**Product**
A standard-size analog servo for radio-controlled models: a small actuator that turns a horn to the angle set by the receiver's pulse.

**Who needs it**
A hobby brand sells it to owners of model cars, boats and planes. It must drop into the bay they have and take the horns they own. Horns and rubber mounts are packed loose. Volume is 100,000 a year.

**Performance at 6 V**
- Stall load: 6.5 kg at 10 mm from the axis
- Speed: 0.11 s per 60°, unloaded and once up to speed
- Steering load: a third of the stall load, off and on, held for up to a minute
- Travel: at least 100° for 1000 to 2000 µs, and at least 140° for 700 to 2100 µs; neutral at 1500 µs
- Free play at the horn: 2° at most

**Supply**
- 4.8 to 6 V from the receiver, at most 2 A at stall
- Three-way servo plug, 2.54 mm pitch

**Fit**
- Bay opening 41.5 x 20.5 mm
- Four rubber mounts on 50 x 10 mm, with 4.7 mm necks, made for a 2.5 mm plate
- Output axis on the bay's centreline, 10 mm (±0.5) from its middle
- At most 31 mm below the mounting face and 18 mm above it
- Horn: 25-tooth spline, 5.9 mm across and 4 mm long, with an M3 screw that enters 5 mm
- Mass 50 g at most

**Use and care**
- -10 to 50 °C, in dusty model bodies, out of the water
- The lead must not chafe or kink where it leaves the case
- Owners replace worn gears at home with one small screwdriver

**Maker**
A moulder of small geared mechanisms. Its moulds for rigid pieces open straight, without side slides. Assembly is by hand, with bench presses, screwdrivers and soldering irons.

# The design

### What the horn asks of the motor

The stall load is 6.5 kg x 9.81 x 0.010 m = 0.64 N m. The speed is 545°/s, or 91 rpm. The steering load is a third of stall, 0.21 N m.

The supply limit sets the winding: 6 V and 2 A mean at least 3 Ω in all. I choose a brushed motor of 3.0 Ω and 3.4 mN m/A, with a neodymium magnet. A weaker magnet with more turns, at 3.6 Ω, would hold the stall load at 20 °C but give only 0.57 N m at 50 °C.

With bridge and lead the circuit has 3.12 Ω. It would draw 1.92 A at stall, and 2.17 A at -10 °C, so the board caps the current at about 1.8 A. Less 0.07 A of friction, that gives 5.9 mN m. Running free with the greased train the motor draws 0.24 A, and turns at (6 - 0.24 x 3.12) V / 3.4 mV s = 1,540 rad/s, or 14,700 rpm. A ratio of 157:1 leaves 94 rpm at the horn, and up to 0.74 N m at stall.

### A motor as wide as the body allows

The bay leaves a body 20 mm wide. Inside the walls about 17.3 mm remain at the motor's top, so a 17 mm can is the largest that fits. It is 15 mm long and stands upright at one end, shaft up. Lying down, can and pinion would take 19 mm of the length and need a right-angle mesh at full motor speed. Upright, they take 17 mm, every mesh is a plain spur pair, and the space under the output is free for the angle sensor.

### Four meshes folded onto two pins

Three meshes would need 5.4:1 each, or 43 teeth against an 8-tooth pinion. A wheel in this case can be about 17.3 mm across, which makes those teeth module 0.38. Four meshes need only about 3.5:1 on average, and allow module 0.7 at the output. At equal face width and force, the smaller teeth would carry about 1.8 times the root stress.

The pairs are 11:49, 10:35, 8:28 and 8:23, with modules 0.3, 0.4, 0.5 and 0.7. In a row they would overrun the case, so they fold. The first and third gears share a 2 mm pin in the middle. The second runs above the motor, on a 1.5 mm pin in line with its shaft. That pin stands on a hood over the motor's pinion, and the second gear is a cup that turns round the hood.

At stall the output teeth carry 0.74 N m / 8.05 mm / cos 25° = 101 N. On the centre pin, held 11.1 mm apart, this gives 101 x 6.15 x 4.95 / 11.1 = 277 N mm, or about 350 MPa. The pins are hardened steel for that reason.

### Nylon teeth, and a bore cut afterwards

The four moulded gears hold about 2.1 cm³. In brass they would weigh 18 g instead of 3 g, and take the servo from 42 to 57 g, past the limit. I use 30 % glass-filled nylon. The three all-nylon meshes have 25° stub teeth with full round roots. I estimate about 80 MPa at the roots at stall, against about 110 MPa at break when moist; this is to be tested.

Free play depends on how the gears sit on their pins, so the three bores are cut to size after moulding: 2.03 mm on the 2 mm pin and 1.55 mm on the 1.5 mm pin. The motor's pinion is brass, turned and hobbed, because it is pressed onto a thin shaft.

### An output that carries the horn

At 0.74 N m the load at the spline's top is 74 N. It lies 6.25 mm above the upper bearing's middle, and the bearings stand 11.2 mm apart. That puts 115 N on the upper bearing and 41 N on the lower. The tooth force adds up to 29 and 72 N, so the worst cases are about 144 and 113 N. Plain plastic bushes would wear under this reversing load, and the wear would show as play at the horn. I use two 6 x 10 x 2.5 mm ball bearings; the supplier has to confirm their static rating.

The shaft is steel, metal injection moulded with its spline and 12 driving ribs, then tapped and ground. The output gear is moulded over the ribs. The weakest section in torsion is the ribbed end, 5.2 mm across with a 3 mm hollow: 740 x 2.6 / 63.8 = 30 MPa.

### Reading the angle, and agreeing with the stops

A potentiometer sits under the output and turns with it one to one. A geared sensor would add the play of another mesh. Two springy jaws on the output gear grip its flatted shaft without play, yet let the output lift off.

The travel runs from -94° to +70°, so its middle lies 12° from neutral. A lug on the gear meets two stops 100° either side of that middle, which leaves 18° for overshoot at both ends. Lug and jaws are one moulding, so stops and sensor cannot drift apart.

### A three-part case without slides

A two-part case would need the deck between motor and gears as a loose plate, and the gear centres would depend on its fit. With three parts, the middle one is cored from both sides and includes the deck. The gear cover carries the upper bearing and the mounting flanges in one piece, so most of the horn's side load reaches the mounts without crossing a seam. The base cover closes the underside.

All three are 30 % glass-filled PBT, which takes up little water, so seats and pin centres keep their size. Each mould opens straight. Even the window where the motor's pinion meets its wheel is formed by core against cavity.

### Board and wires

The board lies flat under the motor, whose two tags pass through it into spring sockets. It carries an analog servo controller on top, and the sockets, a MOSFET bridge with its current limiter and two trimmers on its underside. Three wires loop up to the potentiometer. The flat lead leaves through a rubber boot, squeezed by 0.5 mm between base and middle case.

### Putting it together, and opening it again

The potentiometer goes in from below with two screws, then the motor, whose face drops over a peg, then the wired board. From above come the pins, the first and second gears, the output, the third gear and the cover. The trimmers are set before the base goes on. Four 2 x 30 mm screws then clamp the whole case.

The owner removes those four screws and lifts off cover and gears by hand, because the bearings' inner rings only slide on their seats. For a worn brass pinion the base comes off too, the board pulls off the motor's tags, and the motor leaves with its pinion. If the output goes back half a turn wrong, its lug blocks the third gear. A spare output gear has to come with its shaft and lower bearing.

### Check against the brief

**Torque and speed.** At the cap the motor gives 5.9 mN m x 157 x 0.80 = 0.74 N m against 0.64, and running free 564°/s against 545. On nominal motor values at 20 °C the torque is met; it is to be tested. The speed isn't shown: its 3 % margin rests on an estimated drag, and at -10 °C, with the magnet about 4 % stronger, more than 0.26 A of drag would make the servo too slow. A move from rest takes about 0.02 s longer, because the rotor has to spin up (6 x 10⁻⁸ kg m² x 3.12 Ω / 0.0034²). At 50 °C the winding has about 12 % more resistance and the magnet is about 4 % weaker. The motor then draws 1.72 A at stall, and the output gives (1.72 - 0.07) A x 3.3 mN m/A x 157 x 0.80 = 0.68 N m, only 6 % above the need on an estimated 0.80. After a minute of steering load the winding may be 33 K warmer still, draw 1.55 A and leave 0.61 N m: missed. The motor must change before release; fewer turns of thicker wire would help torque and speed, and the cap still limits the current. The 0.74 N m at the cap mean about 80 MPa at the nylon roots: to be tested at 50 °C too, where moist nylon is weaker; if they fail, the faces must widen.

**Steering load.** 0.21 N m takes 0.56 A, or 0.94 W in the winding. If the 3.8 g rotor kept all that heat, it would warm by about 33 K in a minute: to be tested, above all at 50 °C. At stall it would warm by about 6 K a second, and a jammed linkage could start a fire. The board's limiter therefore allows more than 0.7 A for only 2 s, and more than 0.3 A for only 75 s, until the load goes. That spares the steering load. A jammed rotor that kept all its heat would warm by (9.7 W x 2 s + 1.5 W x 73 s) / 1.7 J/K, or about 75 K, before the limiter leaves it 0.27 W. Currents and delays are to be tested, also with stalls in quick succession.

**Travel.** Met once trimmed: about 117° for 1000 to 2000 µs, and 164° in all, with neutral set at 1500 µs.

**Free play.** About 1° is estimated; to be tested.

**Supply.** About 1.8 A at stall against 2 A, through the standard plug: met only if the cap stays within a tenth. Its tolerance has to be worked out, above all at -10 °C. Without the cap, a reversal at full speed would briefly draw (6 + 5.3) / 3.12 = 3.6 A, and the plug is rated for 3 A; the cap holds that to about 1.8 A too.

**Fit.** Body 40.7 x 20 mm, 27.6 mm below the mounting face and 16.3 mm above it, axis 9.85 mm from the middle: met. Mount holes and thread are met as given. The spline's lowest 0.3 mm is run-out, which leaves 3.7 of the 4 mm: still open, and the shaft must grow by 0.3 mm. The boot stands out 5.7 mm, so the servo is tilted in boot first, and the rubber gives if it catches; to be tried.

**Mass.** Met: 42 g, plus about 4 g for the wires and the board's components.

**Temperature, dust and lead.** To be tested. The lips keep out dust, but neither seams nor shaft are sealed. Round the shaft a 0.2 mm gap leads to an open bearing; if grit gets in, a seal must be added.

**Home repair.** Met, with one screwdriver. The brass pinion is pressed onto the motor's shaft, and a soldered motor would keep it from the owner; with spring sockets, motor and pinion are one spare. The sockets' contact at the reversal current of 1.8 A is to be tested. How easily the motor leaves its cradle, where a dab of silicone has to peel, is to be tried.

**Weak spots.** There is no clutch, so a hard knock on the horn can strip the nylon teeth. Beside the outer pin, the hood is only 0.5 mm thick, because the recess for the first gear runs up to the hood's top so that the mould can open. The pin's 0.015 mm grip stretches it by up to 1 %; whether it cracks or creeps has to be worked out, and the grip eased if so.

### A jammed servo depends on its limiter

Without the limiter, a jammed servo would overheat within half a minute. The model that follows shows the board without limiter, bridge or controller, so it proves nothing here. The new winding, the longer shaft and the tests of motor, sockets and limiter hold up the release, the limiter's above all.

design.py (build123d, millimetres) builds the pieces and their assembly, and ends with product, the parts list, where each made piece names the folder of its shop programs. Its other words: bodies: what moves as one, the first standing still; joins: how the copies of a body hold; joints: a tree, each at 0 in the pose drawn; couples: gears, screws, belts and cables; cables: drawn only; order: each copy with the way it comes from, and how far; show: about six seconds of the product at work; yearly: how many are made in a year; spec: the ratings, loads, sizes and flows of such a product; drives: what moves each axis; tools: tool points with their payload. Part 1 of 2:

FILE: design.py
"""Standard-size analog servo: 6.5 kg cm and 0.11 s per 60 degrees at 6 V, nylon gears, two ball bearings."""
from math import acos, cos, degrees, pi, radians, sin, tan
from typing import NamedTuple

from build123d import *


# Case. Its three parts share one datum, the middle of the underside; names that end in _Z are heights above it.
LENGTH, WIDTH, HEIGHT = 40.7, 20, 39.9
CORNER_R = 0.7
LOWER_SEAM_Z, UPPER_SEAM_Z, ROOF_Z = 4.4, 25.4, 38.6
SEAM_BREAK = 0.1
WALL, SLOPE_WALL = 1.2, 1
DRAFT, COVER_DRAFT, END_DRAFT, BASE_DRAFT = 0.5, 1, 2, 4
LIP, LIP_PLAY = 0.8, 0.1
LEAD_IN, PILOT_FLARE = 0.2, 0.03  # a cored hole's mouth is wider by its draft
SCREW_X, SCREW_Y = 18.1, 7.7
POST_R, POST_CORNER_R, POST_FILLET, FLOOR_FILLET = 2.05, 1.6, 0.55, 0.3

# Mounting flanges: standard servo bay, 41.5 x 20.5, with holes on 50 x 10 for four rubber mounts
FLANGE_LENGTH, FLANGE_Z, FLANGE_T = 55.2, 27.6, 2.5
FLANGE_ROOT_W, FLANGE_TIP_W, FLANGE_EDGE_R, FLANGE_GUSSET = 19.9, 19.7, 0.2, 0.3
MOUNT_X, MOUNT_Y, MOUNT_D, MOUNT_SLOT = 25, 5, 4.7, 2.8
RIB_LENGTH, RIB_W, RIB_H, RIB_R = 48.8, 2.2, 0.7, 0.7

# Roof
ROOF_CHAMFER_W, ROOF_CHAMFER_H, ROOF_END_BREAK = 0.7, 0.35, 0.2
FLAT_Z = 34.8  # the two low corners at the motor end
CHEEK_X, CHEEK_SWEEP, CHEEK_SLOPE, CHEEK_R = 15.8, 31, 45, 4.5
RAMP_X, RAMP_END_X, RAMP_W, RAMP_R = 10, 19.9, 6.6, 6
BOSS_R, BOSS_SLOPE, BOSS_EDGE_R = 8.3, 45, 0.8
TAIL_ANGLE, TAIL_FALL, TAIL_END_X = 20, 5, -19.6
DIMPLE_X, DIMPLE_D, DIMPLE_H, PIP_D = 7.2, 2.2, 0.25, 1

# Base cover
PAD_H, PAD_INSET, RELIEF_R = 1.4, 0.7, 2.1


class Teeth(NamedTuple):
    """Shift, head, foot and thinning are in modules. The flank runs from foot under the shifted pitch circle to head above it."""
    count: int
    module: float
    shift: float
    head: float
    foot: float
    thinning: float  # this gear's share of the backlash
    pressure_angle: float = 25

    @property
    def pitch_r(self):
        return self.count * self.module / 2

    @property
    def tip_r(self):
        return self.pitch_r + (self.shift + self.head) * self.module

    @property
    def foot_r(self):
        return self.pitch_r + (self.shift - self.foot) * self.module


# Gear train: 157 to 1. The moulded pairs have coarse stub teeth with full round roots, which see about 80 MPa at stall, notch included.
MOTOR_PINION, FIRST_WHEEL = Teeth(11, 0.3, 0.35, 1, 0.95, 0.08, 20), Teeth(49, 0.3, -0.35, 1, 0.8, 0.08, 20)
FIRST_PINION, SECOND_WHEEL = Teeth(10, 0.4, 0.25, 0.85, 0.8, 0.05), Teeth(35, 0.4, -0.25, 1, 0.62, 0.05)
SECOND_PINION, THIRD_WHEEL = Teeth(8, 0.5, 0.32, 0.85, 0.78, 0.025), Teeth(28, 0.5, -0.32, 1, 0.57, 0.025)
THIRD_PINION, OUTPUT_WHEEL = Teeth(8, 0.7, 0.35, 0.85, 0.8, 0.025), Teeth(23, 0.7, -0.13, 1, 0.57, 0.025)
OUTPUT_FROM_END = 10.5
OUTPUT_CENTRES, MOTOR_CENTRES = 11, 9
OUTPUT_X = OUTPUT_FROM_END - LENGTH / 2
CENTRE_X = OUTPUT_X + OUTPUT_CENTRES
MOTOR_X = CENTRE_X + MOTOR_CENTRES
DECK_Z = 23.2
CEILING_Z = DECK_Z - WALL
FLOAT = 0.1  # end float of each gear; the second, alone on its pin, has twice as much
FIRST_Z, FIRST_FACE, FIRST_H = 23.5, 1.1, 3.2
THIRD_Z = FIRST_Z + FIRST_H + FLOAT
THIRD_FACE, THIRD_H, DISH_R, DISH_H = 3.35, 9.2, 5, 1.5
CENTRE_SOCKET_Z = THIRD_Z + THIRD_H - DISH_H + FLOAT  # the cover's boss reaches down into the third gear's dish
SECOND_Z, SECOND_FACE, OUTER_SOCKET_Z = 24.9, 1.4, 36.15
SECOND_H = OUTER_SOCKET_Z - 2 * FLOAT - SECOND_Z
CUP_R, CUP_H, CUP_WALL, SECOND_HUB_D = 4.6, 7.3, 1, 3.3
# The bores are cut to size after moulding. Their play and the teeth's leave the output about 1 degree free.
CENTRE_PIN_D, CENTRE_BORE, OUTER_PIN_D, OUTER_BORE = 2, 2.03, 1.5, 1.55
PIN_GRIP, PIN_END_GAP = 0.015, 0.15  # the pins are pressed into the middle case, and the cover pushes over them
CENTRE_BOSS_D, OUTER_BOSS_D, ROOF_RIB_T = 4.2, 3.3, 0.8
CENTRE_PIN_Z, CENTRE_PIN_L, OUTER_PIN_Z, OUTER_PIN_L = 21.7, 16, 27.4, 10
HOOD_R, HOOD_Z, HOOD_BOSS_Z, POCKET_D, POCKET_Z = 3.3, 26.7, 29.6, 4.88, 25.6
HOOD_BOSS_D, HOOD_CLEAR = 3.8, 0.15

# Output: 25-tooth servo spline with an M3 thread for the horn's screw, in two MR106 bearings.
# Their outer rings are pressed into plain round seats. The inner rings slide on spigot and journal, so cover and output lift off by hand.
SPLINE_TEETH, SPLINE_D, SPLINE_ROOT_D, SPLINE_L, SPLINE_LAND, SPLINE_CHAMFER = 25, 5.9, 5.25, 4, 0.12, 0.25
SPLINE_RUN_OUT = 0.4
THREAD_D, THREAD_PITCH, THREAD_SINK_D = 3, 0.5, 3.5
THREAD_L, DRILL_L, DRILL_POINT = 5.5, 7.5, 118
BEARING_BORE, BEARING_D, BEARING_W, INNER_RING_D, OUTER_RING_BORE = 6, 10, 2.5, 7.1, 8.8
BALLS, BALL_D, BALL_CIRCLE_R, RING_CHAMFER = 10, 1.15, (INNER_RING_D + OUTER_RING_BORE) / 4, 0.08
LOWER_BEARING_Z, UPPER_BEARING_Z, OUTPUT_FLOAT = 25.2, 36.4, 0.2
SEAT_D, JOURNAL_D, SPIGOT_SHOULDER_D = 9.96, 5.99, 6.6
SEAT_BOSS_D, SEAT_RELIEF_D, SEAT_RELIEF_H, TOP_RELIEF_H = 13.2, 8.6, 0.3, 0.2
SHAFT_HOLE_D = 6.4
JAW_ROOT_Z, JAW_FLOOR_T = LOWER_BEARING_Z + BEARING_W + SEAT_RELIEF_H, 0.8
JAW_D, JAW_W, JAW_GAP = 3.6, 2.4, 1.71  # each jaw is sprung 0.03 by the potentiometer's flats, and presses with 3 N
SHAFT_Z = JAW_ROOT_Z + JAW_FLOOR_T
SHAFT_L = HEIGHT + SPLINE_L - SHAFT_Z
SHAFT_CORE_D, SHAFT_CORE_H = 3, 3
WHEEL_Z, WHEEL_FACE, SKIRT_Z = 27, 5.3, 25
WHEEL_TOP_Z = WHEEL_Z + WHEEL_FACE
KNURL_RIBS, KNURL_D, KNURL_ROOT_D, KNURL_LAND, COLLAR_D = 12, 6, 5.2, 0.4, 6.8
KNURL_L, COLLAR_H = WHEEL_TOP_Z - SHAFT_Z, UPPER_BEARING_Z - OUTPUT_FLOAT - WHEEL_TOP_Z
WHEEL_GROOVE_R, WHEEL_GROOVE_H, SPOKE_W = (4.2, 5.4), 2.2, 1.1
GATE_R, GATE_ANGLE, GATE_NOTCH_W, GATE_NOTCH_H = (SEAT_D + SEAT_BOSS_D) / 4, 55, 2, 0.5
LUG_W, LUG_R, LUG_H = 2.6, 7, 2.2
STOP_ANGLE, STOP_R, STOP_NOSE, STOP_CLEAR = 100, 5.6, 1.5, 0.4
STOP_CORE_D, STOP_CORE_AT = 1.5, (3, 2.1)
RATING_ARM = 10  # the stall torque is rated as a load at this radius
TRAVEL = (-94, 70)  # 700 to 2100 microseconds; the lug meets its stops only at STOP_ANGLE either way from the middle of this travel
NEUTRAL_TURN = -sum(TRAVEL) / 2  # at neutral, lug and wiper stand so far past their middle, which leaves room to overshoot at both ends

# Board, motor and potentiometer
BOARD_Z, BOARD_T, BOARD_PLAY = 5.2, 0.8, 0.2
BOARD_TOP_Z = BOARD_Z + BOARD_T
LEDGE_X, LEDGE_T, LEDGE_OUT = (-13, -7), 1, 0.7
NIP_PAD_L, NIP_PAD_W, BOARD_NIP = 1.2, 0.6, 0.04  # pads on the base's lip press the board against its ledges and the motor
MOTOR_D, MOTOR_L, MOTOR_PLAY, MOTOR_SHAFT_D = 17, 15, 0.1, 1.5
MOTOR_TOP_Z = BOARD_TOP_Z + MOTOR_L
MOTOR_NOSE_D, MOTOR_NOSE_H, MOTOR_TAIL_D, MOTOR_TAIL_H = 4.8, 1.5, 4, 1
MOTOR_FOOT_D, MOTOR_FOOT_H = 8, 0.5  # the plastic end cap's boss, which holds the steel can off the board
PEG_Y, PEG_D, PEG_H, PEG_BOSS_D, PEG_HOLE_D, PEG_HOLE_H = 4.8, 1.5, 1, 3.2, 1.6, 1.2
MOTOR_EDGE_R, ARMATURE_D, ARMATURE_L, AIR_GAP = 0.6, 11.5, 11, 0.3
TAG_Y, TAG_W, TAG_T, TAG_L, TAG_HOLE = 5.5, 1, 0.3, 1.8, 1.3
MOTOR_TAG_L, SOCKET_L, SOCKET_W, SOCKET_H = 3, 2.4, 1.8, 2.4  # the motor's tags reach through the board into spring sockets
PINION_Z, PINION_L, PINION_BORE = 22.7, 2.5, 1.45
CRADLE_T, CRADLE_REACH, CRADLE_H = 1.2, 6, 7
POT_W, POT_H, POT_CORNER_R, POT_PLAY, POT_RIM_T, POT_RIM_H = 9.5, 5.3, 0.8, 0.1, 0.9, 3
POT_Z = CEILING_Z - POT_PLAY - POT_H
POT_EAR_PITCH, POT_EAR_W, POT_EAR_T, POT_BOSS_D, POT_WEB_T, POT_WEB_L = 14, 3.8, 1, 4, 2.6, 3.5
POT_EAR_Z = POT_Z + POT_EAR_T  # the ears seat on their bosses here
POT_BUSH_D, POT_BUSH_H, POT_BORE = 4, 2.7, 4.06  # the bore's draft leaves the bush's tip 0.015 of play
POT_SHAFT_D, POT_FLATS, POT_FLAT_L, POT_FLAT_DRAFT, POT_TIP_Z = 3, 1.8, 3, 1.5, 27.6
POT_TAG_X, WIPER_D = -3.5, 7.4
UNIT_PLAY = 0.02  # between the parts of a bought unit
POT_SCREWS = [(OUTPUT_X + side * POT_EAR_PITCH / 2, 0) for side in (-1, 1)]

# Screws: thread-forming, 2 mm
SCREW_D, SCREW_PITCH, PILOT_D, PASSAGE_D = 2, 0.6, 1.7, 2.2
CASE_SCREW_L, CASE_THREAD_L = 30, 10
HEAD_D, HEAD_H = 3.5, 1.3
RECESS_D, RECESS_W, RECESS_H = 2, 0.5, 1
POT_SCREW_L, POT_PILOT_L = 5, 4.7

# Lead, boot and plug
WIRE_D, LEAD_Z = 1.3, 3.2
BOOT_L, BOOT_TIP, BOOT_ROOT, BOOT_COLLAR, BOOT_COLLAR_T, BOOT_R = 5.7, (5.2, 2.3), (6.6, 2.9), (8, 3.4), 1.4, 0.4
NOTCH_W, BOOT_KEEPER_T, BOOT_PLAY, BOOT_SQUEEZE = 6, 1, 0.03, 0.5
LEAD_PAD_X, POT_PAD_X, PAD_Y, PAD_PITCH, WIRE_HOLE = -12.5, -15.5, -1.5, 2, 0.9
POT_WIRE_D, POT_LOOP_X = 0.7, -6
PLUG_L, PLUG_W, PLUG_T, PLUG_PITCH = 14, 7.8, 2.6, 2.54  # JR servo plug
PLUG_KEY, PLUG_ENTRY, PLUG_SOCKET = 0.6, 1.6, 0.9
COIL_X, COIL_R, COIL_QUARTERS, COIL_Z, PLUG_Y = -86, 10, 11, 4.3, -6
PLUG_X = COIL_X + COIL_R

# Sizes that follow
ON_BASE = (Align.CENTER, Align.CENTER, Align.MIN)
CASE_TAPER = 2 * (UPPER_SEAM_Z - LOWER_SEAM_Z) * tan(radians(DRAFT))
FOOT_L, FOOT_W = LENGTH - CASE_TAPER, WIDTH - CASE_TAPER  # the case at its lower seam
LOWER_WALL, UPPER_WALL = CASE_TAPER / 2 + 1, 1.1  # from the case's full size to its room, at each seam
SCREWS = [(sx * SCREW_X, sy * SCREW_Y) for sx in (-1, 1) for sy in (-1, 1)]
PASSAGE_WAIST_Z = (LOWER_SEAM_Z + UPPER_SEAM_Z) / 2
SPIGOT_TOP_Z = LOWER_BEARING_Z + BEARING_W
BASE_ROOM_INSET = LIP_PLAY + LIP
BASE_LIP_Z = BOARD_Z - BOARD_PLAY
NOTCH_Z = 2 * LEAD_Z - LOWER_SEAM_Z
SECOND_HUB_H = HOOD_BOSS_Z - SECOND_Z
BOOT_X = -FOOT_L / 2 - BOOT_PLAY
BOOT_NECK_L = FOOT_L / 2 - LENGTH / 2 + LOWER_WALL + BASE_ROOM_INSET + 3 * BOOT_PLAY
LEAD_PADS = [(LEAD_PAD_X, PAD_Y + side * PAD_PITCH) for side in (-1, 0, 1)]  # signal, plus, ground
POT_PADS = [(POT_PAD_X, PAD_Y + side * PAD_PITCH) for side in (-1, 0, 1)]
MOTOR_PADS = [(MOTOR_X, side * TAG_Y) for side in (-1, 1)]


def level(z, x=0):
    return Plane(origin=(x, 0, z))


def tapered(sketch, height, angle=DRAFT, end_r=0):
    """A sketch drawn up (or down, with a negative height) with draft: it narrows as it goes, and its far end may be rounded."""
    start = Plane(origin=(0, 0, sketch.bounding_box().center().Z), z_dir=(0, 0, height))
    with BuildPart() as prism:
        extrude(sketch, amount=abs(height), dir=start.z_dir)
        draft(prism.faces().filter_by(Plane.XY, reverse=True), start, angle)
        if end_r:
            fillet(prism.faces().sort_by(Axis(start.origin, start.z_dir))[-1].edges(), end_r)
    return prism.part


def gear_outline(teeth, z=0, turn=0):
    """Involute teeth, with one arc from flank to flank as the root; unturned, a tooth points along +x."""
    alpha = radians(teeth.pressure_angle)
    base_r = teeth.pitch_r * cos(alpha)
    start_r = max(base_r, teeth.foot_r)
    half_at_base = (pi / 2 + 2 * teeth.shift * tan(alpha) - teeth.thinning) / teeth.count + tan(alpha) - alpha

    def flank(r, middle, side):
        roll = acos(min(base_r / r, 1))
        return Vector(r, 0).rotate(Axis.Z, middle + side * degrees(half_at_base - tan(roll) + roll))

    radii = [start_r + (teeth.tip_r - start_r) * share for share in (0, 0.15, 0.4, 0.7, 1)]
    step, foot = 360 / teeth.count, flank(teeth.foot_r, 0, 1)
    with BuildLine() as tooth:
        for side in (-1, 1):
            Spline([flank(r, 0, side) for r in radii])
            if teeth.foot_r < start_r:
                Line(flank(teeth.foot_r, 0, side), flank(start_r, 0, side))
        RadiusArc(flank(teeth.tip_r, 0, -1), flank(teeth.tip_r, 0, 1), -teeth.tip_r)
        TangentArc(foot, flank(teeth.foot_r, step, -1), tangent=-foot.rotate(Axis.Z, -degrees(acos(base_r / start_r))))
    with BuildSketch(level(z)) as outline:
        make_face([edge.rotate(Axis.Z, turn + k * step) for k in range(teeth.count) for edge in tooth.edges()])
    return outline.sketch


def gap_toward(teeth, angle):
    """The turn that sets a gap of a pinion toward its wheel."""
    return angle + 180 / teeth.count


def room_outline(z, wall, inset=0):
    """The inside of the case, between its walls and its four screw posts."""
    post = POST_R + inset
    with BuildSketch(level(z)) as room:
        Rectangle(LENGTH - 2 * (wall + inset), WIDTH - 2 * (wall + inset))
        with GridLocations(2 * (SCREW_X + POST_R), 2 * (SCREW_Y + POST_R), 2, 2):
            RectangleRounded(2 * (POST_R + post), 2 * (POST_R + post), POST_CORNER_R + inset, mode=Mode.SUBTRACT)
        on_wall = [v for v in room.vertices() if abs(v.X) > LENGTH / 2 - wall - inset - 1e-3 or abs(v.Y) > WIDTH / 2 - wall - inset - 1e-3]
        fillet(on_wall, POST_FILLET)
    return room.sketch


def screw_passage(z, length):
    """The four case screws' holes, which widen from z upward or downward."""
    with BuildPart() as holes:
        with BuildSketch(level(z + length)):
            with Locations(*SCREWS):
                Circle(PASSAGE_D / 2 + abs(length) * tan(radians(DRAFT)))
        extrude(amount=-length, taper=DRAFT)
    return holes.part


def pin_socket(x, d, mouth_z, floor_z):
    mouth = Plane((x, 0, mouth_z), x_dir=(1, 0, 0), z_dir=(0, 0, floor_z - mouth_z))
    with BuildPart() as socket:
        with Locations(mouth):
            Cylinder(d / 2, abs(floor_z - mouth_z), align=ON_BASE)
            Cone(d / 2 + LEAD_IN, d / 2 - LEAD_IN, 2 * LEAD_IN, align=ON_BASE)
    return socket.part


def bearing_seat(x, mouth_z, floor_z, relief):
    """It opens downward and grips the outer ring all round; a relief clears the inner one."""
    with BuildPart() as seat:
        with Locations((x, 0, mouth_z)):
            Cylinder(SEAT_D / 2, floor_z - mouth_z, align=ON_BASE)
            Cone(SEAT_D / 2 + LEAD_IN, SEAT_D / 2 - LEAD_IN, 3 * LEAD_IN, align=ON_BASE)
        with Locations((x, 0, floor_z)):
            Cylinder(SEAT_RELIEF_D / 2, relief, align=ON_BASE)
    return seat.part


def roof_cuts(drop=0):
    """What falls away at the motor end: two swept cheeks and the ramp between them. With drop, the same for the room under them."""
    fall, reach = ROOF_Z - FLAT_Z, WIDTH
    cheek_run = fall / tan(radians(CHEEK_SLOPE))
    back = drop * tan(radians(CHEEK_SLOPE / 2))
    top, low = ROOF_Z - drop, FLAT_Z - drop
    with BuildPart() as cuts:
        for side in (-1, 1):
            downhill = Vector(1, 0).rotate(Axis.Z, side * CHEEK_SWEEP)
            with BuildSketch(Plane(origin=(CHEEK_X, side * WIDTH / 2, 0), x_dir=downhill, z_dir=downhill.cross(Vector(0, 0, 1)))) as cheek:
                Polygon((-cheek_run - CHEEK_R, top), (-cheek_run - back, top), (-back, low), (reach, low), (reach, HEIGHT), (-cheek_run - CHEEK_R, HEIGHT), align=None)
                fillet([v for v in cheek.vertices() if abs(v.X + cheek_run + back) < 1e-3], CHEEK_R - drop)
            extrude(amount=reach, both=True)
        with BuildSketch(Plane.XZ) as ramp:
            Polygon((RAMP_X - 2, top), (RAMP_X, top), (RAMP_END_X, low), (LENGTH / 2, low), (LENGTH / 2, HEIGHT), (RAMP_X - 2, HEIGHT), align=None)
            fillet([v for v in ramp.vertices() if abs(v.X - RAMP_X) < 1e-3], RAMP_R - drop)
        extrude(amount=RAMP_W / 2 + drop, both=True)
    return cuts.part


def output_boss():
    """A low cone round the output, with a tail that sinks into the roof at the lead end. One blend runs round its whole top edge."""
    end_x, sunk = TAIL_END_X - OUTPUT_X, HEIGHT - ROOF_Z
    foot_r = BOSS_R + sunk * tan(radians(BOSS_SLOPE))
    shoulder = Vector(0, foot_r).rotate(Axis.Z, TAIL_ANGLE)
    tail = shoulder + Vector(-1.5 * BOSS_R, 0).rotate(Axis.Z, TAIL_ANGLE)
    with BuildPart() as boss:
        with BuildSketch(level(ROOF_Z - sunk, OUTPUT_X)):
            with BuildLine():
                ThreePointArc((shoulder.X, -shoulder.Y), (foot_r, 0), shoulder)
                Polyline(shoulder, tail, (tail.X, -tail.Y), (shoulder.X, -shoulder.Y))
            make_face()
        extrude(amount=2 * sunk, taper=BOSS_SLOPE)
        with BuildSketch(Plane.XZ.shift_origin((OUTPUT_X, 0, 0))):
            with BuildLine():
                fall = TangentArc((end_x + TAIL_FALL, HEIGHT), (end_x, ROOF_Z), tangent=(-1, 0))
                low = fall @ 1 + fall % 1 * sunk
                Polyline(fall @ 1, low, (low.X, 0), (2 * end_x, 0), (2 * end_x, HEIGHT + 1), (end_x + TAIL_FALL, HEIGHT + 1), fall @ 0)
            make_face()
        extrude(amount=WIDTH, both=True, mode=Mode.SUBTRACT)
        top, flanks = (boss.faces().filter_by(lambda f, steep=steep: 0.1 < f.normal_at().Z and (f.normal_at().Z < 0.8) == steep) for steep in (False, True))
        fillet([e for e in top.edges() if e in flanks.edges()], BOSS_EDGE_R)
        split(bisect_by=level(ROOF_Z))
    return boss.part


def mount_holes():
    """The four holes for rubber mounts, each open to its flange's end."""
    with BuildSketch(level(FLANGE_Z)) as holes:
        with GridLocations(2 * MOUNT_X, 2 * MOUNT_Y, 2, 2):
            Circle(MOUNT_D / 2)
        with GridLocations(2 * MOUNT_X + MOUNT_D, 2 * MOUNT_Y, 2, 2):
            Rectangle(MOUNT_D, MOUNT_SLOT)
    return holes.sketch


def flanges():
    root_x, top_z = LENGTH / 2 - WALL, FLANGE_Z + FLANGE_T
    wall_x = LENGTH / 2 - FLANGE_T * tan(radians(END_DRAFT))
    with BuildPart() as plate:
        with BuildSketch(level(FLANGE_Z)) as plan:
            Polygon((root_x, -FLANGE_ROOT_W / 2), (FLANGE_LENGTH / 2, -FLANGE_TIP_W / 2), (FLANGE_LENGTH / 2, FLANGE_TIP_W / 2), (root_x, FLANGE_ROOT_W / 2), align=None)
            fillet(plan.vertices().group_by(Axis.X)[-1], CORNER_R)
        extrude(amount=FLANGE_T, taper=COVER_DRAFT)
        top = plate.faces().sort_by(Axis.Z)[-1]
        fillet(top.edges().sort_by(Axis.X)[1:], FLANGE_EDGE_R)
        with BuildSketch(level(top_z, root_x)) as rib:
            Rectangle(RIB_LENGTH / 2 - root_x, RIB_W, align=(Align.MIN, Align.CENTER))
            fillet(rib.vertices().group_by(Axis.X)[-1], RIB_R)
        extrude(amount=RIB_H)
        fillet(plate.faces().sort_by(Axis.Z)[-1].edges().sort_by(Axis.X)[1:], FLANGE_EDGE_R)
        # Gusset between the flange and the end wall
        with BuildSketch(Plane.XZ.shift_origin((wall_x, 0, top_z))):
            Polygon((-FLANGE_GUSSET, 0), (FLANGE_GUSSET, 0), (-FLANGE_GUSSET, 2 * FLANGE_GUSSET), align=None)
        extrude(amount=WIDTH / 2 - CORNER_R, both=True)
        mirror(about=Plane.YZ)
        extrude(mount_holes(), amount=FLANGE_T, mode=Mode.SUBTRACT)
    return plate.part


def cover_room():
    """The gear room, less the bosses and stops that hang into it."""
    inner_z = ROOF_Z - WALL
    with BuildPart() as room:
        add(tapered(room_outline(UPPER_SEAM_Z, UPPER_WALL), inner_z - UPPER_SEAM_Z, end_r=FLOOR_FILLET))
        add(roof_cuts(drop=SLOPE_WALL), mode=Mode.SUBTRACT)
        # Bearing boss and pin bosses; a rib ties the centre one to both walls
        with BuildSketch(level(UPPER_BEARING_Z)):
            with Locations((OUTPUT_X, 0)):
                Circle(SEAT_BOSS_D / 2)
            with Locations((CENTRE_X, 0)):
                Rectangle(ROOF_RIB_T, WIDTH)
        extrude(amount=BEARING_W, mode=Mode.SUBTRACT)
        for x, d, z in ((CENTRE_X, CENTRE_BOSS_D, CENTRE_SOCKET_Z), (MOTOR_X, OUTER_BOSS_D, OUTER_SOCKET_Z)):
            with BuildSketch(level(inner_z, x)):
                Circle(d / 2)
            extrude(amount=z - inner_z, taper=DRAFT, mode=Mode.SUBTRACT)
        # Two stops, square to the lug's way, each a cored wedge that leans on the side wall
        stop_z, reach = WHEEL_TOP_Z + STOP_CLEAR, WIDTH / 4
        nose = Rotation(0, 0, STOP_ANGLE - 180) * Pos(STOP_R, LUG_W / 2)
        with BuildSketch(level(inner_z, OUTPUT_X)):
            with Locations(nose):
                Polygon((0, 0), (reach, 0), (reach, STOP_NOSE + reach), (0, STOP_NOSE), align=None)
                with Locations(STOP_CORE_AT):
                    Circle(STOP_CORE_D / 2, mode=Mode.SUBTRACT)
            mirror(about=Plane.XZ)
        extrude(amount=stop_z - inner_z, taper=DRAFT, mode=Mode.SUBTRACT)
    return room.part


def make_gear_cover():
    roof = [size - 2 * (ROOF_Z - FLANGE_Z) * tan(radians(angle)) for size, angle in ((LENGTH, END_DRAFT), (WIDTH, COVER_DRAFT))]
    with BuildPart() as cover:
        # Body, with its sloped motor end and chamfered roof
        with BuildSketch(level(FLANGE_Z)):
            Rectangle(LENGTH, WIDTH)
        with BuildSketch(level(ROOF_Z)):
            Rectangle(*roof)
        loft(ruled=True)
        add(roof_cuts(), mode=Mode.SUBTRACT)
        for flank in (cover.faces().sort_by(Axis.Y)[end] for end in (0, -1)):
            chamfer([e for e in flank.edges() if e.center().Z > FLAT_Z + 1], ROOF_CHAMFER_H, ROOF_CHAMFER_W, reference=flank)
        for z, size in ((FLANGE_Z, (LENGTH, WIDTH)), (ROOF_Z, roof)):
            with BuildSketch(level(z)):
                RectangleRounded(*size, CORNER_R)
        loft(ruled=True, mode=Mode.INTERSECT)
        for side, z in ((-1, ROOF_Z), (1, FLAT_Z)):
            with BuildSketch(Plane.XZ.shift_origin((side * (LENGTH / 2 - (z - FLANGE_Z) * tan(radians(END_DRAFT))), 0, z))):
                Polygon((-side * ROOF_END_BREAK, 0), (side * ROOF_END_BREAK, 0), (side * ROOF_END_BREAK, -2 * ROOF_END_BREAK), align=None)
            extrude(amount=WIDTH / 2, both=True, mode=Mode.SUBTRACT)
        # Skirt, flanges and output boss
        with BuildSketch(level(UPPER_SEAM_Z)):
            RectangleRounded(LENGTH, WIDTH, CORNER_R)
        extrude(amount=FLANGE_Z - UPPER_SEAM_Z)
        chamfer(cover.faces().sort_by(Axis.Z)[0].edges(), SEAM_BREAK)
        add(flanges())
        add(output_boss())
        with Locations((DIMPLE_X, 0, ROOF_Z - DIMPLE_H)):
            Cone(DIMPLE_D / 2 - DIMPLE_H, DIMPLE_D / 2, DIMPLE_H, align=ON_BASE, mode=Mode.SUBTRACT)
            Cone(PIP_D / 2, PIP_D / 3, DIMPLE_H / 2, align=ON_BASE)
        add(cover_room(), mode=Mode.SUBTRACT)
        # Upper bearing seat and shaft hole
        add(bearing_seat(OUTPUT_X, UPPER_BEARING_Z, UPPER_BEARING_Z + BEARING_W, TOP_RELIEF_H), mode=Mode.SUBTRACT)
        with Locations((OUTPUT_X, 0, HEIGHT)):
            Hole(SHAFT_HOLE_D / 2)
        # Pin sockets and screw pilots
        add(pin_socket(CENTRE_X, CENTRE_PIN_D, CENTRE_SOCKET_Z, CENTRE_PIN_Z + CENTRE_PIN_L + PIN_END_GAP), mode=Mode.SUBTRACT)
        add(pin_socket(MOTOR_X, OUTER_PIN_D, OUTER_SOCKET_Z, OUTER_PIN_Z + OUTER_PIN_L + PIN_END_GAP), mode=Mode.SUBTRACT)
        for x, y in SCREWS:
            with BuildSketch(level(UPPER_SEAM_Z)):
                with Locations((x, y)):
                    Circle(PILOT_D / 2 + PILOT_FLARE)
            extrude(amount=(FLAT_Z if x > 0 else ROOF_Z) - WALL - UPPER_SEAM_Z, taper=DRAFT, mode=Mode.SUBTRACT)
            with Locations((x, y, UPPER_SEAM_Z)):
                Cone(PASSAGE_D / 2, PASSAGE_D / 2 - 2 * LEAD_IN, 2 * LEAD_IN, align=ON_BASE, mode=Mode.SUBTRACT)
    return cover.part


def hood_relief():
    """Where the first gear runs past the hood; it opens the pinion's window."""
    with BuildPart() as relief:
        with Locations((CENTRE_X, 0, DECK_Z)):
            r, h = FIRST_WHEEL.tip_r + HOOD_CLEAR, HOOD_BOSS_Z - DECK_Z
            Cone(r, r + h * tan(radians(DRAFT)), h, align=ON_BASE)
    return relief.part


def pinion_pocket():
    with BuildPart() as pocket:
        with BuildSketch(level(MOTOR_TOP_Z, MOTOR_X)):
            Circle(POCKET_D / 2)
        extrude(amount=POCKET_Z - MOTOR_TOP_Z, taper=DRAFT)
    return pocket.part


def hood():
    """It stands over the motor's pinion and carries the outer pin."""
    with BuildPart() as dome:
        with BuildSketch(level(DECK_Z, MOTOR_X)):
            Circle(HOOD_R)
        extrude(amount=HOOD_Z - DECK_Z, taper=COVER_DRAFT)
        with BuildSketch(level(HOOD_Z, MOTOR_X)):
            Circle(HOOD_BOSS_D / 2)
        extrude(amount=HOOD_BOSS_Z - HOOD_Z, taper=COVER_DRAFT)
        add(hood_relief(), mode=Mode.SUBTRACT)
    return dome.part


def cradle_outline():
    """An arc round the motor's can, tied to both side walls."""
    bore = MOTOR_D / 2 + MOTOR_PLAY
    with BuildSketch(level(CEILING_Z, MOTOR_X)) as cradle:
        Circle(bore + CRADLE_T)
        with Locations((-CRADLE_REACH, 0)):
            Rectangle(CRADLE_T, WIDTH, align=(Align.MAX, Align.CENTER))
            Rectangle(LENGTH, WIDTH, align=(Align.MIN, Align.CENTER), mode=Mode.SUBTRACT)
        Circle(bore, mode=Mode.SUBTRACT)
    return cradle.sketch


def pot_rim_outline():
    seat = POT_W + 2 * POT_PLAY
    with BuildSketch(level(CEILING_Z, OUTPUT_X)) as rim:
        RectangleRounded(seat + 2 * POT_RIM_T, seat + 2 * POT_RIM_T, POT_RIM_T + POT_CORNER_R)
        RectangleRounded(seat, seat, POT_CORNER_R, mode=Mode.SUBTRACT)
    return rim.sketch


def lower_room():
    """The room under the deck, less the motor's cradle, the potentiometer's seat and the board's ledges."""
    with BuildPart() as room:
        add(tapered(room_outline(LOWER_SEAM_Z, LOWER_WALL), CEILING_Z - LOWER_SEAM_Z, end_r=FLOOR_FILLET))
        add(tapered(cradle_outline(), -CRADLE_H, COVER_DRAFT), mode=Mode.SUBTRACT)
        # Collar and bosses on which the motor's face bears. One peg takes the can's torque, and lets it in one way round only.
        with BuildSketch(level(MOTOR_TOP_Z)):
            with Locations((MOTOR_X, 0)):
                Circle(POCKET_D / 2 + WALL)
            with Locations((MOTOR_X, PEG_Y)):
                Circle(PEG_BOSS_D / 2)
            with Locations((CENTRE_X, 0)):
                Circle(CENTRE_BOSS_D / 2)
        extrude(amount=CEILING_Z - MOTOR_TOP_Z, mode=Mode.SUBTRACT)
        with Locations((MOTOR_X, PEG_Y, MOTOR_TOP_Z - PEG_H)):
            Cone(PEG_D / 2 - LEAD_IN, PEG_D / 2, LEAD_IN, align=ON_BASE, mode=Mode.SUBTRACT)
        with Locations((MOTOR_X, PEG_Y, MOTOR_TOP_Z - PEG_H + LEAD_IN)):
            Cylinder(PEG_D / 2, PEG_H - LEAD_IN, align=ON_BASE, mode=Mode.SUBTRACT)
        # Potentiometer's rim, and a screw boss on either side of it, webbed to the end wall and to the cradle
        add(tapered(pot_rim_outline(), -POT_RIM_H, COVER_DRAFT), mode=Mode.SUBTRACT)
        with BuildSketch(level(CEILING_Z, OUTPUT_X)):
            with PolarLocations(POT_EAR_PITCH / 2, 2):
                Circle(POT_BOSS_D / 2)
                Rectangle(POT_WEB_L, POT_WEB_T, align=(Align.MIN, Align.CENTER))
        extrude(amount=POT_EAR_Z - CEILING_Z, taper=COVER_DRAFT, mode=Mode.SUBTRACT)
        # Ledges on which the board is seated
        with BuildSketch(level(CEILING_Z)):
            with Locations(*[(x, side * (WIDTH / 2 - LOWER_WALL)) for x in LEDGE_X for side in (-1, 1)]):
                spread = 2 * (CEILING_Z - BOARD_TOP_Z) * tan(radians(DRAFT))
                Rectangle(LEDGE_T + spread, 2 * LEDGE_OUT + spread)
        extrude(amount=BOARD_TOP_Z - CEILING_Z, taper=DRAFT, mode=Mode.SUBTRACT)
    return room.part


def pot_bore():
    """It centres the potentiometer's bush on the spigot, and leaves the output's jaws free."""
    with BuildPart() as bore:
        with BuildSketch(level(CEILING_Z, OUTPUT_X)):
            Circle(POT_BORE / 2)
        extrude(amount=SPIGOT_TOP_Z - CEILING_Z, taper=DRAFT)
        with Locations((OUTPUT_X, 0, CEILING_Z)):
            Cone(POT_BORE / 2 + LEAD_IN, POT_BORE / 2 - LEAD_IN, 2 * LEAD_IN, align=ON_BASE)
    return bore.part


def spigot():
    """The lower bearing's inner ring slides over it, down to the shoulder."""
    with BuildPart() as post:
        with Locations((OUTPUT_X, 0, DECK_Z)):
            Cylinder(SPIGOT_SHOULDER_D / 2, LOWER_BEARING_Z - DECK_Z, align=ON_BASE)
            Cylinder(JOURNAL_D / 2, SPIGOT_TOP_Z - DECK_Z, align=ON_BASE)
        chamfer(post.edges().sort_by(Axis.Z)[-1], LEAD_IN)
    return post.part


def make_middle_case():
    with BuildPart() as case:
        with BuildSketch(level(UPPER_SEAM_Z)):
            RectangleRounded(LENGTH, WIDTH, CORNER_R)
        extrude(amount=LOWER_SEAM_Z - UPPER_SEAM_Z, taper=DRAFT)
        chamfer(case.faces().sort_by(Axis.Z)[0].edges(), SEAM_BREAK)
        # Lip and sunk gear deck
        add(tapered(room_outline(UPPER_SEAM_Z, UPPER_WALL, LIP_PLAY), LIP, BASE_DRAFT))
        add(tapered(room_outline(UPPER_SEAM_Z + LIP, UPPER_WALL, LIP + 2 * LIP_PLAY), DECK_Z - UPPER_SEAM_Z - LIP), mode=Mode.SUBTRACT)
        add(spigot())
        # Thrust pad of the first gear, and the hood
        with Locations((CENTRE_X, 0, DECK_Z)):
            Cylinder(CENTRE_BOSS_D / 2, FIRST_Z - DECK_Z, align=ON_BASE)
        add(hood())
        add(lower_room(), mode=Mode.SUBTRACT)
        add(pinion_pocket(), mode=Mode.SUBTRACT)
        add(pot_bore(), mode=Mode.SUBTRACT)
        # Pin sockets, the potentiometer screws' pilots and the screw passages
        add(pin_socket(CENTRE_X, CENTRE_PIN_D - PIN_GRIP, FIRST_Z, CENTRE_PIN_Z), mode=Mode.SUBTRACT)
        add(pin_socket(MOTOR_X, OUTER_PIN_D - PIN_GRIP, HOOD_BOSS_Z, OUTER_PIN_Z), mode=Mode.SUBTRACT)
        with BuildSketch(level(POT_EAR_Z)):
            with Locations(*POT_SCREWS):
                Circle(PILOT_D / 2)
        extrude(amount=POT_PILOT_L, taper=DRAFT, mode=Mode.SUBTRACT)
        with Locations(*[(x, y, POT_EAR_Z) for x, y in POT_SCREWS]):
            Cone(PASSAGE_D / 2, PASSAGE_D / 2 - 2 * LEAD_IN, 2 * LEAD_IN, align=ON_BASE, mode=Mode.SUBTRACT)
        for end in (LOWER_SEAM_Z, UPPER_SEAM_Z):
            add(screw_passage(PASSAGE_WAIST_Z, end - PASSAGE_WAIST_Z), mode=Mode.SUBTRACT)
    return case.part


def boot_notch():
    with BuildPart() as notch:
        with Locations((-LENGTH / 2, 0, NOTCH_Z)):
            Box(2 * (LOWER_WALL + BASE_ROOM_INSET + POST_FILLET), NOTCH_W, BASE_LIP_Z - NOTCH_Z, align=ON_BASE)
    return notch.part


def make_base_cover():
    with BuildPart() as base:
        with BuildSketch(level(LOWER_SEAM_Z)):
            RectangleRounded(FOOT_L, FOOT_W, CORNER_R)
        extrude(amount=PAD_H - LOWER_SEAM_Z, taper=BASE_DRAFT)
        # Chamfered pad, relieved at the corners for the screw heads
        narrowing = 2 * (LOWER_SEAM_Z - PAD_H) * tan(radians(BASE_DRAFT))
        with BuildSketch(level(PAD_H)):
            Rectangle(FOOT_L - narrowing, FOOT_W - narrowing)
        with BuildSketch(level(0)):
            Rectangle(FOOT_L - 3 * PAD_INSET, FOOT_W - 2 * PAD_INSET)
        loft(ruled=True)
        with BuildSketch(level(0)):
            with GridLocations(2 * (SCREW_X + RELIEF_R), 2 * (SCREW_Y + RELIEF_R), 2, 2):
                RectangleRounded(4 * RELIEF_R, 4 * RELIEF_R, RELIEF_R)
        extrude(amount=PAD_H, mode=Mode.SUBTRACT)
        # Lip, with pads that nip the board
        add(tapered(room_outline(LOWER_SEAM_Z, LOWER_WALL, LIP_PLAY), BASE_LIP_Z - LOWER_SEAM_Z, BASE_DRAFT))
        add(tapered(room_outline(BASE_LIP_Z, LOWER_WALL, BASE_ROOM_INSET), WALL - BASE_LIP_Z, end_r=FLOOR_FILLET), mode=Mode.SUBTRACT)
        with Locations(*[(x, side * (WIDTH / 2 - LOWER_WALL - LIP_PLAY - LIP / 2), BASE_LIP_Z) for x in (*LEDGE_X, MOTOR_X) for side in (-1, 1)]):
            Box(NIP_PAD_L, NIP_PAD_W, BOARD_Z + BOARD_NIP - BASE_LIP_Z, align=ON_BASE)
        add(boot_notch(), mode=Mode.SUBTRACT)
        add(screw_passage(PAD_H, LOWER_SEAM_Z - PAD_H), mode=Mode.SUBTRACT)
    return base.part


def make_first_gear(bore=CENTRE_BORE):
    with BuildPart() as gear:
        extrude(gear_outline(FIRST_WHEEL), amount=FIRST_FACE)
        extrude(gear_outline(FIRST_PINION, FIRST_FACE, gap_toward(FIRST_PINION, 0)), amount=FIRST_H - FIRST_FACE)
        Hole(bore / 2)
    return gear.part


def make_second_gear(bore=OUTER_BORE):
    """A cup that runs over the hood."""
    with BuildPart() as gear:
        extrude(gear_outline(SECOND_WHEEL, 0, 180), amount=SECOND_FACE)
        with BuildSketch(level(SECOND_FACE)):
            Circle(CUP_R)
        extrude(amount=CUP_H - SECOND_FACE, taper=COVER_DRAFT)
        fillet(gear.faces().sort_by(Axis.Z)[-1].edges(), CUP_WALL / 2)
        extrude(gear_outline(SECOND_PINION, CUP_H, gap_toward(SECOND_PINION, 180)), amount=SECOND_H - CUP_H)
        with BuildSketch():
            Circle(CUP_R - CUP_WALL)
        extrude(amount=CUP_H - WALL, taper=COVER_DRAFT, mode=Mode.SUBTRACT)
        with Locations((0, 0, SECOND_HUB_H)):
            Cylinder(SECOND_HUB_D / 2, CUP_H - WALL - SECOND_HUB_H, align=ON_BASE)
        Hole(bore / 2)
    return gear.part


def make_third_gear(bore=CENTRE_BORE):
    wheel_z = THIRD_H - THIRD_FACE
    with BuildPart() as gear:
        extrude(gear_outline(THIRD_PINION, 0, gap_toward(THIRD_PINION, 180)), amount=wheel_z)
        extrude(gear_outline(THIRD_WHEEL, wheel_z), amount=THIRD_FACE)
        with BuildSketch(level(THIRD_H), mode=Mode.PRIVATE) as dish:
            Circle(DISH_R)
        add(tapered(dish.sketch, -DISH_H, COVER_DRAFT, FLOOR_FILLET), mode=Mode.SUBTRACT)
        Hole(bore / 2)
    return gear.part


def drive_jaws(root_z):
    """Two springy jaws that hold the potentiometer's flats. They leave the feedback no play, but let the output float along the axis and across it."""
    with BuildPart() as jaws:
        with BuildSketch():
            Circle(JAW_D / 2)
            Rectangle(JAW_W, JAW_D, mode=Mode.INTERSECT)
            Rectangle(JAW_D, JAW_GAP, mode=Mode.SUBTRACT)
        extrude(amount=root_z)
        chamfer(jaws.edges().filter_by(Axis.X).group_by(Axis.Z)[0], LEAD_IN)
    return jaws.part


def make_output_gear():
    """Moulded over the shaft's knurl; z = 0 is the skirt's rim. Lug and jaws are one moulding, so the stops lie evenly about the middle of the potentiometer's track."""
    wheel_z, seat_z, shaft_z = WHEEL_Z - SKIRT_Z, LOWER_BEARING_Z + BEARING_W - SKIRT_Z, SHAFT_Z - SKIRT_Z
    top_z = wheel_z + WHEEL_FACE
    with BuildPart() as gear:
        Cylinder(SEAT_BOSS_D / 2, wheel_z, align=ON_BASE)
        extrude(gear_outline(OUTPUT_WHEEL, wheel_z, -NEUTRAL_TURN), amount=WHEEL_FACE)
        with BuildSketch(level(top_z)):
            Circle(WHEEL_GROOVE_R[1])
            Circle(WHEEL_GROOVE_R[0], mode=Mode.SUBTRACT)
            Rectangle(2 * LUG_R, LUG_W, mode=Mode.SUBTRACT)
            Rectangle(SPOKE_W, 2 * LUG_R, mode=Mode.SUBTRACT)
        extrude(amount=-WHEEL_GROOVE_H, mode=Mode.SUBTRACT)
        # Stop lug, which leans on the shaft's collar
        with BuildSketch(level(top_z)):
            Rectangle(LUG_R, LUG_W, align=(Align.MAX, Align.CENTER))
            Circle(COLLAR_D / 2, mode=Mode.SUBTRACT)
        extrude(amount=LUG_H)
        # Lower bearing seat, with the jaws in its middle
        add(bearing_seat(0, 0, seat_z, SEAT_RELIEF_H), mode=Mode.SUBTRACT)
        add(drive_jaws(JAW_ROOT_Z - SKIRT_Z))
        # The gate lies in a notch of the rim, so that its stub clears the first wheel
        with PolarLocations(GATE_R, 1, GATE_ANGLE):
            Box(SEAT_BOSS_D - SEAT_D, GATE_NOTCH_W, GATE_NOTCH_H, align=ON_BASE, mode=Mode.SUBTRACT)
        # The room of the shaft's ribs; the nylon fills the shaft's hollow, and backs the jaws' root
        extrude(knurl_outline(shaft_z), amount=KNURL_L, mode=Mode.SUBTRACT)
        add(shaft_core(shaft_z))
    return gear.part


def serration(z, count, tip_d, root_d, land):
    step = 360 / count
    tip, root = degrees(land / tip_d), degrees(land / root_d)
    tooth = [(tip_d, -tip), (tip_d, tip), (root_d, step / 2 - root), (root_d, step / 2 + root)]
    with BuildSketch(level(z)) as outline:
        Polygon(*[Vector(d / 2, 0).rotate(Axis.Z, k * step + angle) for k in range(count) for d, angle in tooth], align=None)
    return outline.sketch


def knurl_outline(z):
    return serration(z, KNURL_RIBS, KNURL_D, KNURL_ROOT_D, KNURL_LAND)


def spline_outline(z):
    return serration(z, SPLINE_TEETH, SPLINE_D, SPLINE_ROOT_D, SPLINE_LAND)


def shaft_core(z):
    with BuildPart() as core:
        with BuildSketch(level(z)):
            Circle(SHAFT_CORE_D / 2)
        extrude(amount=SHAFT_CORE_H, taper=COVER_DRAFT)
        fillet(core.edges().sort_by(Axis.Z)[-1], FLOOR_FILLET)
    return core.part


def make_output_shaft():
    collar_top, spline_z = KNURL_L + COLLAR_H, SHAFT_L - SPLINE_L
    with BuildPart() as shaft:
        # 25-tooth servo spline, 5.9 across
        extrude(spline_outline(spline_z), amount=SPLINE_L)
        with BuildSketch(Plane.XZ):
            Polygon((SPLINE_D / 2 - SPLINE_CHAMFER, SHAFT_L), (SPLINE_D / 2 + SPLINE_CHAMFER, SHAFT_L - 2 * SPLINE_CHAMFER), (SPLINE_D / 2 + SPLINE_CHAMFER, SHAFT_L), align=None)
        revolve(axis=Axis.Z, mode=Mode.SUBTRACT)
        # Collar, journal (a sliding fit in the MR106) with the cone on which the flutes run out, and the straight knurl that carries the wheel's torque
        with BuildSketch(Plane.XZ):
            Polygon((0, KNURL_L), (COLLAR_D / 2, KNURL_L), (COLLAR_D / 2 - COLLAR_H * tan(radians(DRAFT)), collar_top), (JOURNAL_D / 2, collar_top),
                    (JOURNAL_D / 2, spline_z), (SPLINE_ROOT_D / 2 - SPLINE_LAND, spline_z + SPLINE_RUN_OUT), (0, spline_z + SPLINE_RUN_OUT), align=None)
        revolve(axis=Axis.Z)
        extrude(knurl_outline(0), amount=KNURL_L)
        # M3 for the horn screw, with the tap drill's hole below it
        core_r = (THREAD_D - THREAD_PITCH) / 2
        with BuildSketch(Plane.XZ.shift_origin((0, 0, SHAFT_L))):
            Polygon((0, 0), (0, -DRILL_L - core_r / tan(radians(DRILL_POINT / 2))), (core_r, -DRILL_L), (core_r, -THREAD_L), (THREAD_D / 2, -THREAD_L),
                    (THREAD_D / 2, (THREAD_D - THREAD_SINK_D) / 2), (THREAD_SINK_D / 2, 0), align=None)
        revolve(axis=Axis.Z, mode=Mode.SUBTRACT)
        add(shaft_core(0), mode=Mode.SUBTRACT)
    return shaft.part


def make_motor_pinion():
    with BuildPart() as pinion:
        extrude(gear_outline(MOTOR_PINION), amount=PINION_L)
        Hole(PINION_BORE / 2)
        chamfer(pinion.edges().filter_by(GeomType.CIRCLE).filter_by(lambda e: abs(e.radius - PINION_BORE / 2) < 1e-3).sort_by(Axis.Z)[0], LEAD_IN / 2)
    return pinion.part


def boot_bore(start, end):
    with BuildPart() as bore:
        with BuildSketch(Plane.YZ.offset(start)):
            SlotOverall(3 * WIRE_D + 2 * BOOT_PLAY, WIRE_D + 2 * BOOT_PLAY)
        extrude(amount=end - start)
    return bore.part

def make_cable_boot():
    """x = 0 is the face that bears on the case; the lead runs along x. The case squeezes the neck onto the lead."""
    with BuildPart() as boot:
        for x, size in ((-BOOT_L, BOOT_TIP), (-BOOT_COLLAR_T, BOOT_ROOT)):
            with BuildSketch(Plane.YZ.offset(x)):
                RectangleRounded(*size, BOOT_R)
        loft(ruled=True)
        for x, t in ((-BOOT_COLLAR_T, BOOT_COLLAR_T), (BOOT_NECK_L, BOOT_KEEPER_T)):
            with BuildSketch(Plane.YZ.offset(x)):
                RectangleRounded(*BOOT_COLLAR, BOOT_R)
            extrude(amount=t)
        with BuildSketch(Plane.YZ):
            Rectangle(NOTCH_W, LOWER_SEAM_Z - NOTCH_Z + BOOT_SQUEEZE)
        extrude(amount=BOOT_NECK_L)
        add(boot_bore(-BOOT_L, BOOT_NECK_L + BOOT_KEEPER_T), mode=Mode.SUBTRACT)
    return boot.part


def board_outline():
    with BuildSketch() as outline:
        add(room_outline(0, LOWER_WALL, BOARD_PLAY))
        with Locations((MOTOR_X, 0)):
            Circle(MOTOR_TAIL_D / 2 + BOARD_PLAY, mode=Mode.SUBTRACT)
    return outline.sketch


def make_board():
    with BuildPart() as board:
        extrude(board_outline(), amount=BOARD_T)
        with Locations(*LEAD_PADS, *POT_PADS):
            Hole(WIRE_HOLE / 2)
        with Locations(*MOTOR_PADS):
            Hole(TAG_HOLE / 2)
    return board.part


# Bought parts, without windings, track, cage or contacts


def make_motor_can():
    """z = 0 is the face of the plastic end cap's boss, which stands on the board. The hole in the can's face lies over the plus tag."""
    with BuildPart() as can:
        Cylinder(MOTOR_FOOT_D / 2, MOTOR_FOOT_H, align=ON_BASE)
        with Locations((0, 0, MOTOR_FOOT_H)):
            Cylinder(MOTOR_D / 2, MOTOR_L - MOTOR_FOOT_H, align=ON_BASE)
        fillet(can.edges().sort_by(Axis.Z)[-1], MOTOR_EDGE_R)
        with Locations((0, PEG_Y, MOTOR_L)):
            Hole(PEG_HOLE_D / 2, PEG_HOLE_H)
        with Locations((0, 0, MOTOR_L)):
            Cylinder(MOTOR_NOSE_D / 2, MOTOR_NOSE_H, align=ON_BASE)
        chamfer(can.edges().sort_by(Axis.Z)[-1], LEAD_IN)
        with Locations((0, 0, -MOTOR_TAIL_H)):
            Cylinder(MOTOR_TAIL_D / 2, MOTOR_TAIL_H, align=ON_BASE)
        with Locations((0, -TAG_Y, -MOTOR_TAG_L), (0, TAG_Y, -MOTOR_TAG_L)):
            Box(TAG_W, TAG_T, MOTOR_TAG_L + MOTOR_FOOT_H, align=ON_BASE)
        with Locations((0, 0, MOTOR_L / 2)):
            Cylinder(ARMATURE_D / 2 + AIR_GAP, ARMATURE_L + 2 * FLOAT, mode=Mode.SUBTRACT)
        Cylinder(MOTOR_SHAFT_D / 2 + UNIT_PLAY, MOTOR_L + MOTOR_NOSE_H, align=ON_BASE, mode=Mode.SUBTRACT)
    return can.part


def make_motor_rotor():
    # The knurl that bites into the pinion is drawn plain
    with BuildPart() as rotor:
        with Locations((0, 0, FLOAT)):
            Cylinder(MOTOR_SHAFT_D / 2, PINION_Z + PINION_L - BOARD_TOP_Z - FLOAT, align=ON_BASE)
        chamfer(rotor.edges().sort_by(Axis.Z)[-1], LEAD_IN / 2)
        with Locations((0, 0, MOTOR_L / 2)):
            Cylinder(ARMATURE_D / 2, ARMATURE_L)
    return rotor.part


def make_tag_socket():
    """It hangs under the board, with z = 0 on the board's underside. Its springs, which grip a motor tag's flat sides, are left out."""
    hanging = (Align.CENTER, Align.CENTER, Align.MAX)
    with BuildPart() as socket:
        Box(SOCKET_L, SOCKET_W, SOCKET_H, align=hanging)
        Box(TAG_W + 2 * BOARD_PLAY, TAG_T + 2 * UNIT_PLAY, SOCKET_H, align=hanging, mode=Mode.SUBTRACT)
    return socket.part


def make_pot_body():
    with BuildPart() as body:
        with BuildSketch():
            RectangleRounded(POT_W, POT_W, POT_CORNER_R)
        extrude(amount=POT_H)
        with BuildSketch():
            SlotCenterToCenter(POT_EAR_PITCH, POT_EAR_W)
            with GridLocations(POT_EAR_PITCH, 0, 2, 1):
                Circle(PASSAGE_D / 2, mode=Mode.SUBTRACT)
        extrude(amount=POT_EAR_T)
        with Locations((0, 0, POT_H)):
            Cylinder(POT_BUSH_D / 2, POT_BUSH_H, align=ON_BASE)
        chamfer(body.edges().sort_by(Axis.Z)[-1], LEAD_IN)
        with Locations(*[(POT_TAG_X, side * PAD_PITCH, -TAG_L) for side in (-1, 0, 1)]):
            Box(TAG_T, TAG_W, TAG_L, align=ON_BASE)
        with Locations((0, 0, POT_H / 3)):
            Cylinder(POT_SHAFT_D / 2 + UNIT_PLAY, POT_H + POT_BUSH_H, align=ON_BASE, mode=Mode.SUBTRACT)
            Cylinder(WIPER_D / 2 + AIR_GAP, POT_H / 3, align=ON_BASE, mode=Mode.SUBTRACT)
    return body.part


def make_pot_shaft():
    foot, tip = POT_H / 3 + UNIT_PLAY, POT_TIP_Z - POT_Z
    with BuildPart() as shaft:
        with Locations((0, 0, foot)):
            Cylinder(POT_SHAFT_D / 2, tip - foot, align=ON_BASE)
            Cylinder(WIPER_D / 2, POT_H / 3 - 2 * UNIT_PLAY, align=ON_BASE)
        with BuildSketch(Plane.YZ.shift_origin((0, 0, tip - POT_FLAT_L))):
            Polygon((POT_FLATS / 2, 0), (POT_SHAFT_D, 0), (POT_SHAFT_D, POT_FLAT_L), (POT_FLATS / 2 - POT_FLAT_L * tan(radians(POT_FLAT_DRAFT)), POT_FLAT_L), align=None)
            mirror(about=Plane.YZ)
        extrude(amount=POT_SHAFT_D, both=True, mode=Mode.SUBTRACT)
        chamfer(shaft.faces().sort_by(Axis.Z)[-1].edges(), LEAD_IN)
    return shaft.part


def make_inner_ring():
    # The balls are drawn as one with it
    with BuildPart() as ring:
        Cylinder(INNER_RING_D / 2, BEARING_W, align=ON_BASE)
        Hole(BEARING_BORE / 2)
        chamfer(ring.edges().filter_by(GeomType.CIRCLE), RING_CHAMFER)
        with Locations((0, 0, BEARING_W / 2)):
            with PolarLocations(BALL_CIRCLE_R, BALLS, 180 / BALLS):
                Sphere(BALL_D / 2)
    return ring.part


def make_outer_ring():
    with BuildPart() as ring:
        Cylinder(BEARING_D / 2, BEARING_W, align=ON_BASE)
        Hole(OUTER_RING_BORE / 2)
        chamfer(ring.edges().filter_by(GeomType.CIRCLE), RING_CHAMFER)
        with Locations((0, 0, BEARING_W / 2)):
            Torus(BALL_CIRCLE_R, BALL_D / 2 + UNIT_PLAY, mode=Mode.SUBTRACT)
    return ring.part


def make_pin(d, length):
    with BuildPart() as pin:
        Cylinder(d / 2, length, align=ON_BASE)
        chamfer(pin.edges().filter_by(GeomType.CIRCLE), d / 10)
    return pin.part


def make_screw(length):
    """Pan head with a cross recess; z = 0 is the face that bears on the work."""
    with BuildPart() as screw:
        Cylinder(HEAD_D / 2, HEAD_H, align=ON_BASE)
        fillet(screw.edges().sort_by(Axis.Z)[-1], HEAD_H / 2)
        with Locations((0, 0, -length)):
            Cylinder(SCREW_D / 2, length, align=ON_BASE)
        chamfer(screw.edges().sort_by(Axis.Z)[0], SCREW_PITCH / 2)
        for plane in (Plane.XZ, Plane.YZ):
            with BuildSketch(plane):
                Polygon((-RECESS_D / 2, HEAD_H), (-0.6 * RECESS_W, HEAD_H - RECESS_H), (0.6 * RECESS_W, HEAD_H - RECESS_H), (RECESS_D / 2, HEAD_H), align=None)
            extrude(amount=RECESS_W / 2, both=True, mode=Mode.SUBTRACT)
    return screw.part


def make_plug():
    """JR servo plug, keyed by two chamfers; the wires enter at x = 0, and it lies on z = 0."""
    with BuildPart() as plug:
        Box(PLUG_L, PLUG_W, PLUG_T, align=(Align.MIN, Align.CENTER, Align.MIN))
        chamfer(plug.edges().filter_by(Axis.X).group_by(Axis.Z)[-1], PLUG_KEY)
        with Locations(*[(0, side * PLUG_PITCH, PLUG_T / 2) for side in (-1, 0, 1)]):
            Box(2 * PLUG_ENTRY, PLUG_ENTRY, PLUG_ENTRY, mode=Mode.SUBTRACT)
            with Locations((PLUG_L, 0, 0)):
                Box(PLUG_L, PLUG_SOCKET, PLUG_SOCKET, mode=Mode.SUBTRACT)
    return plug.part
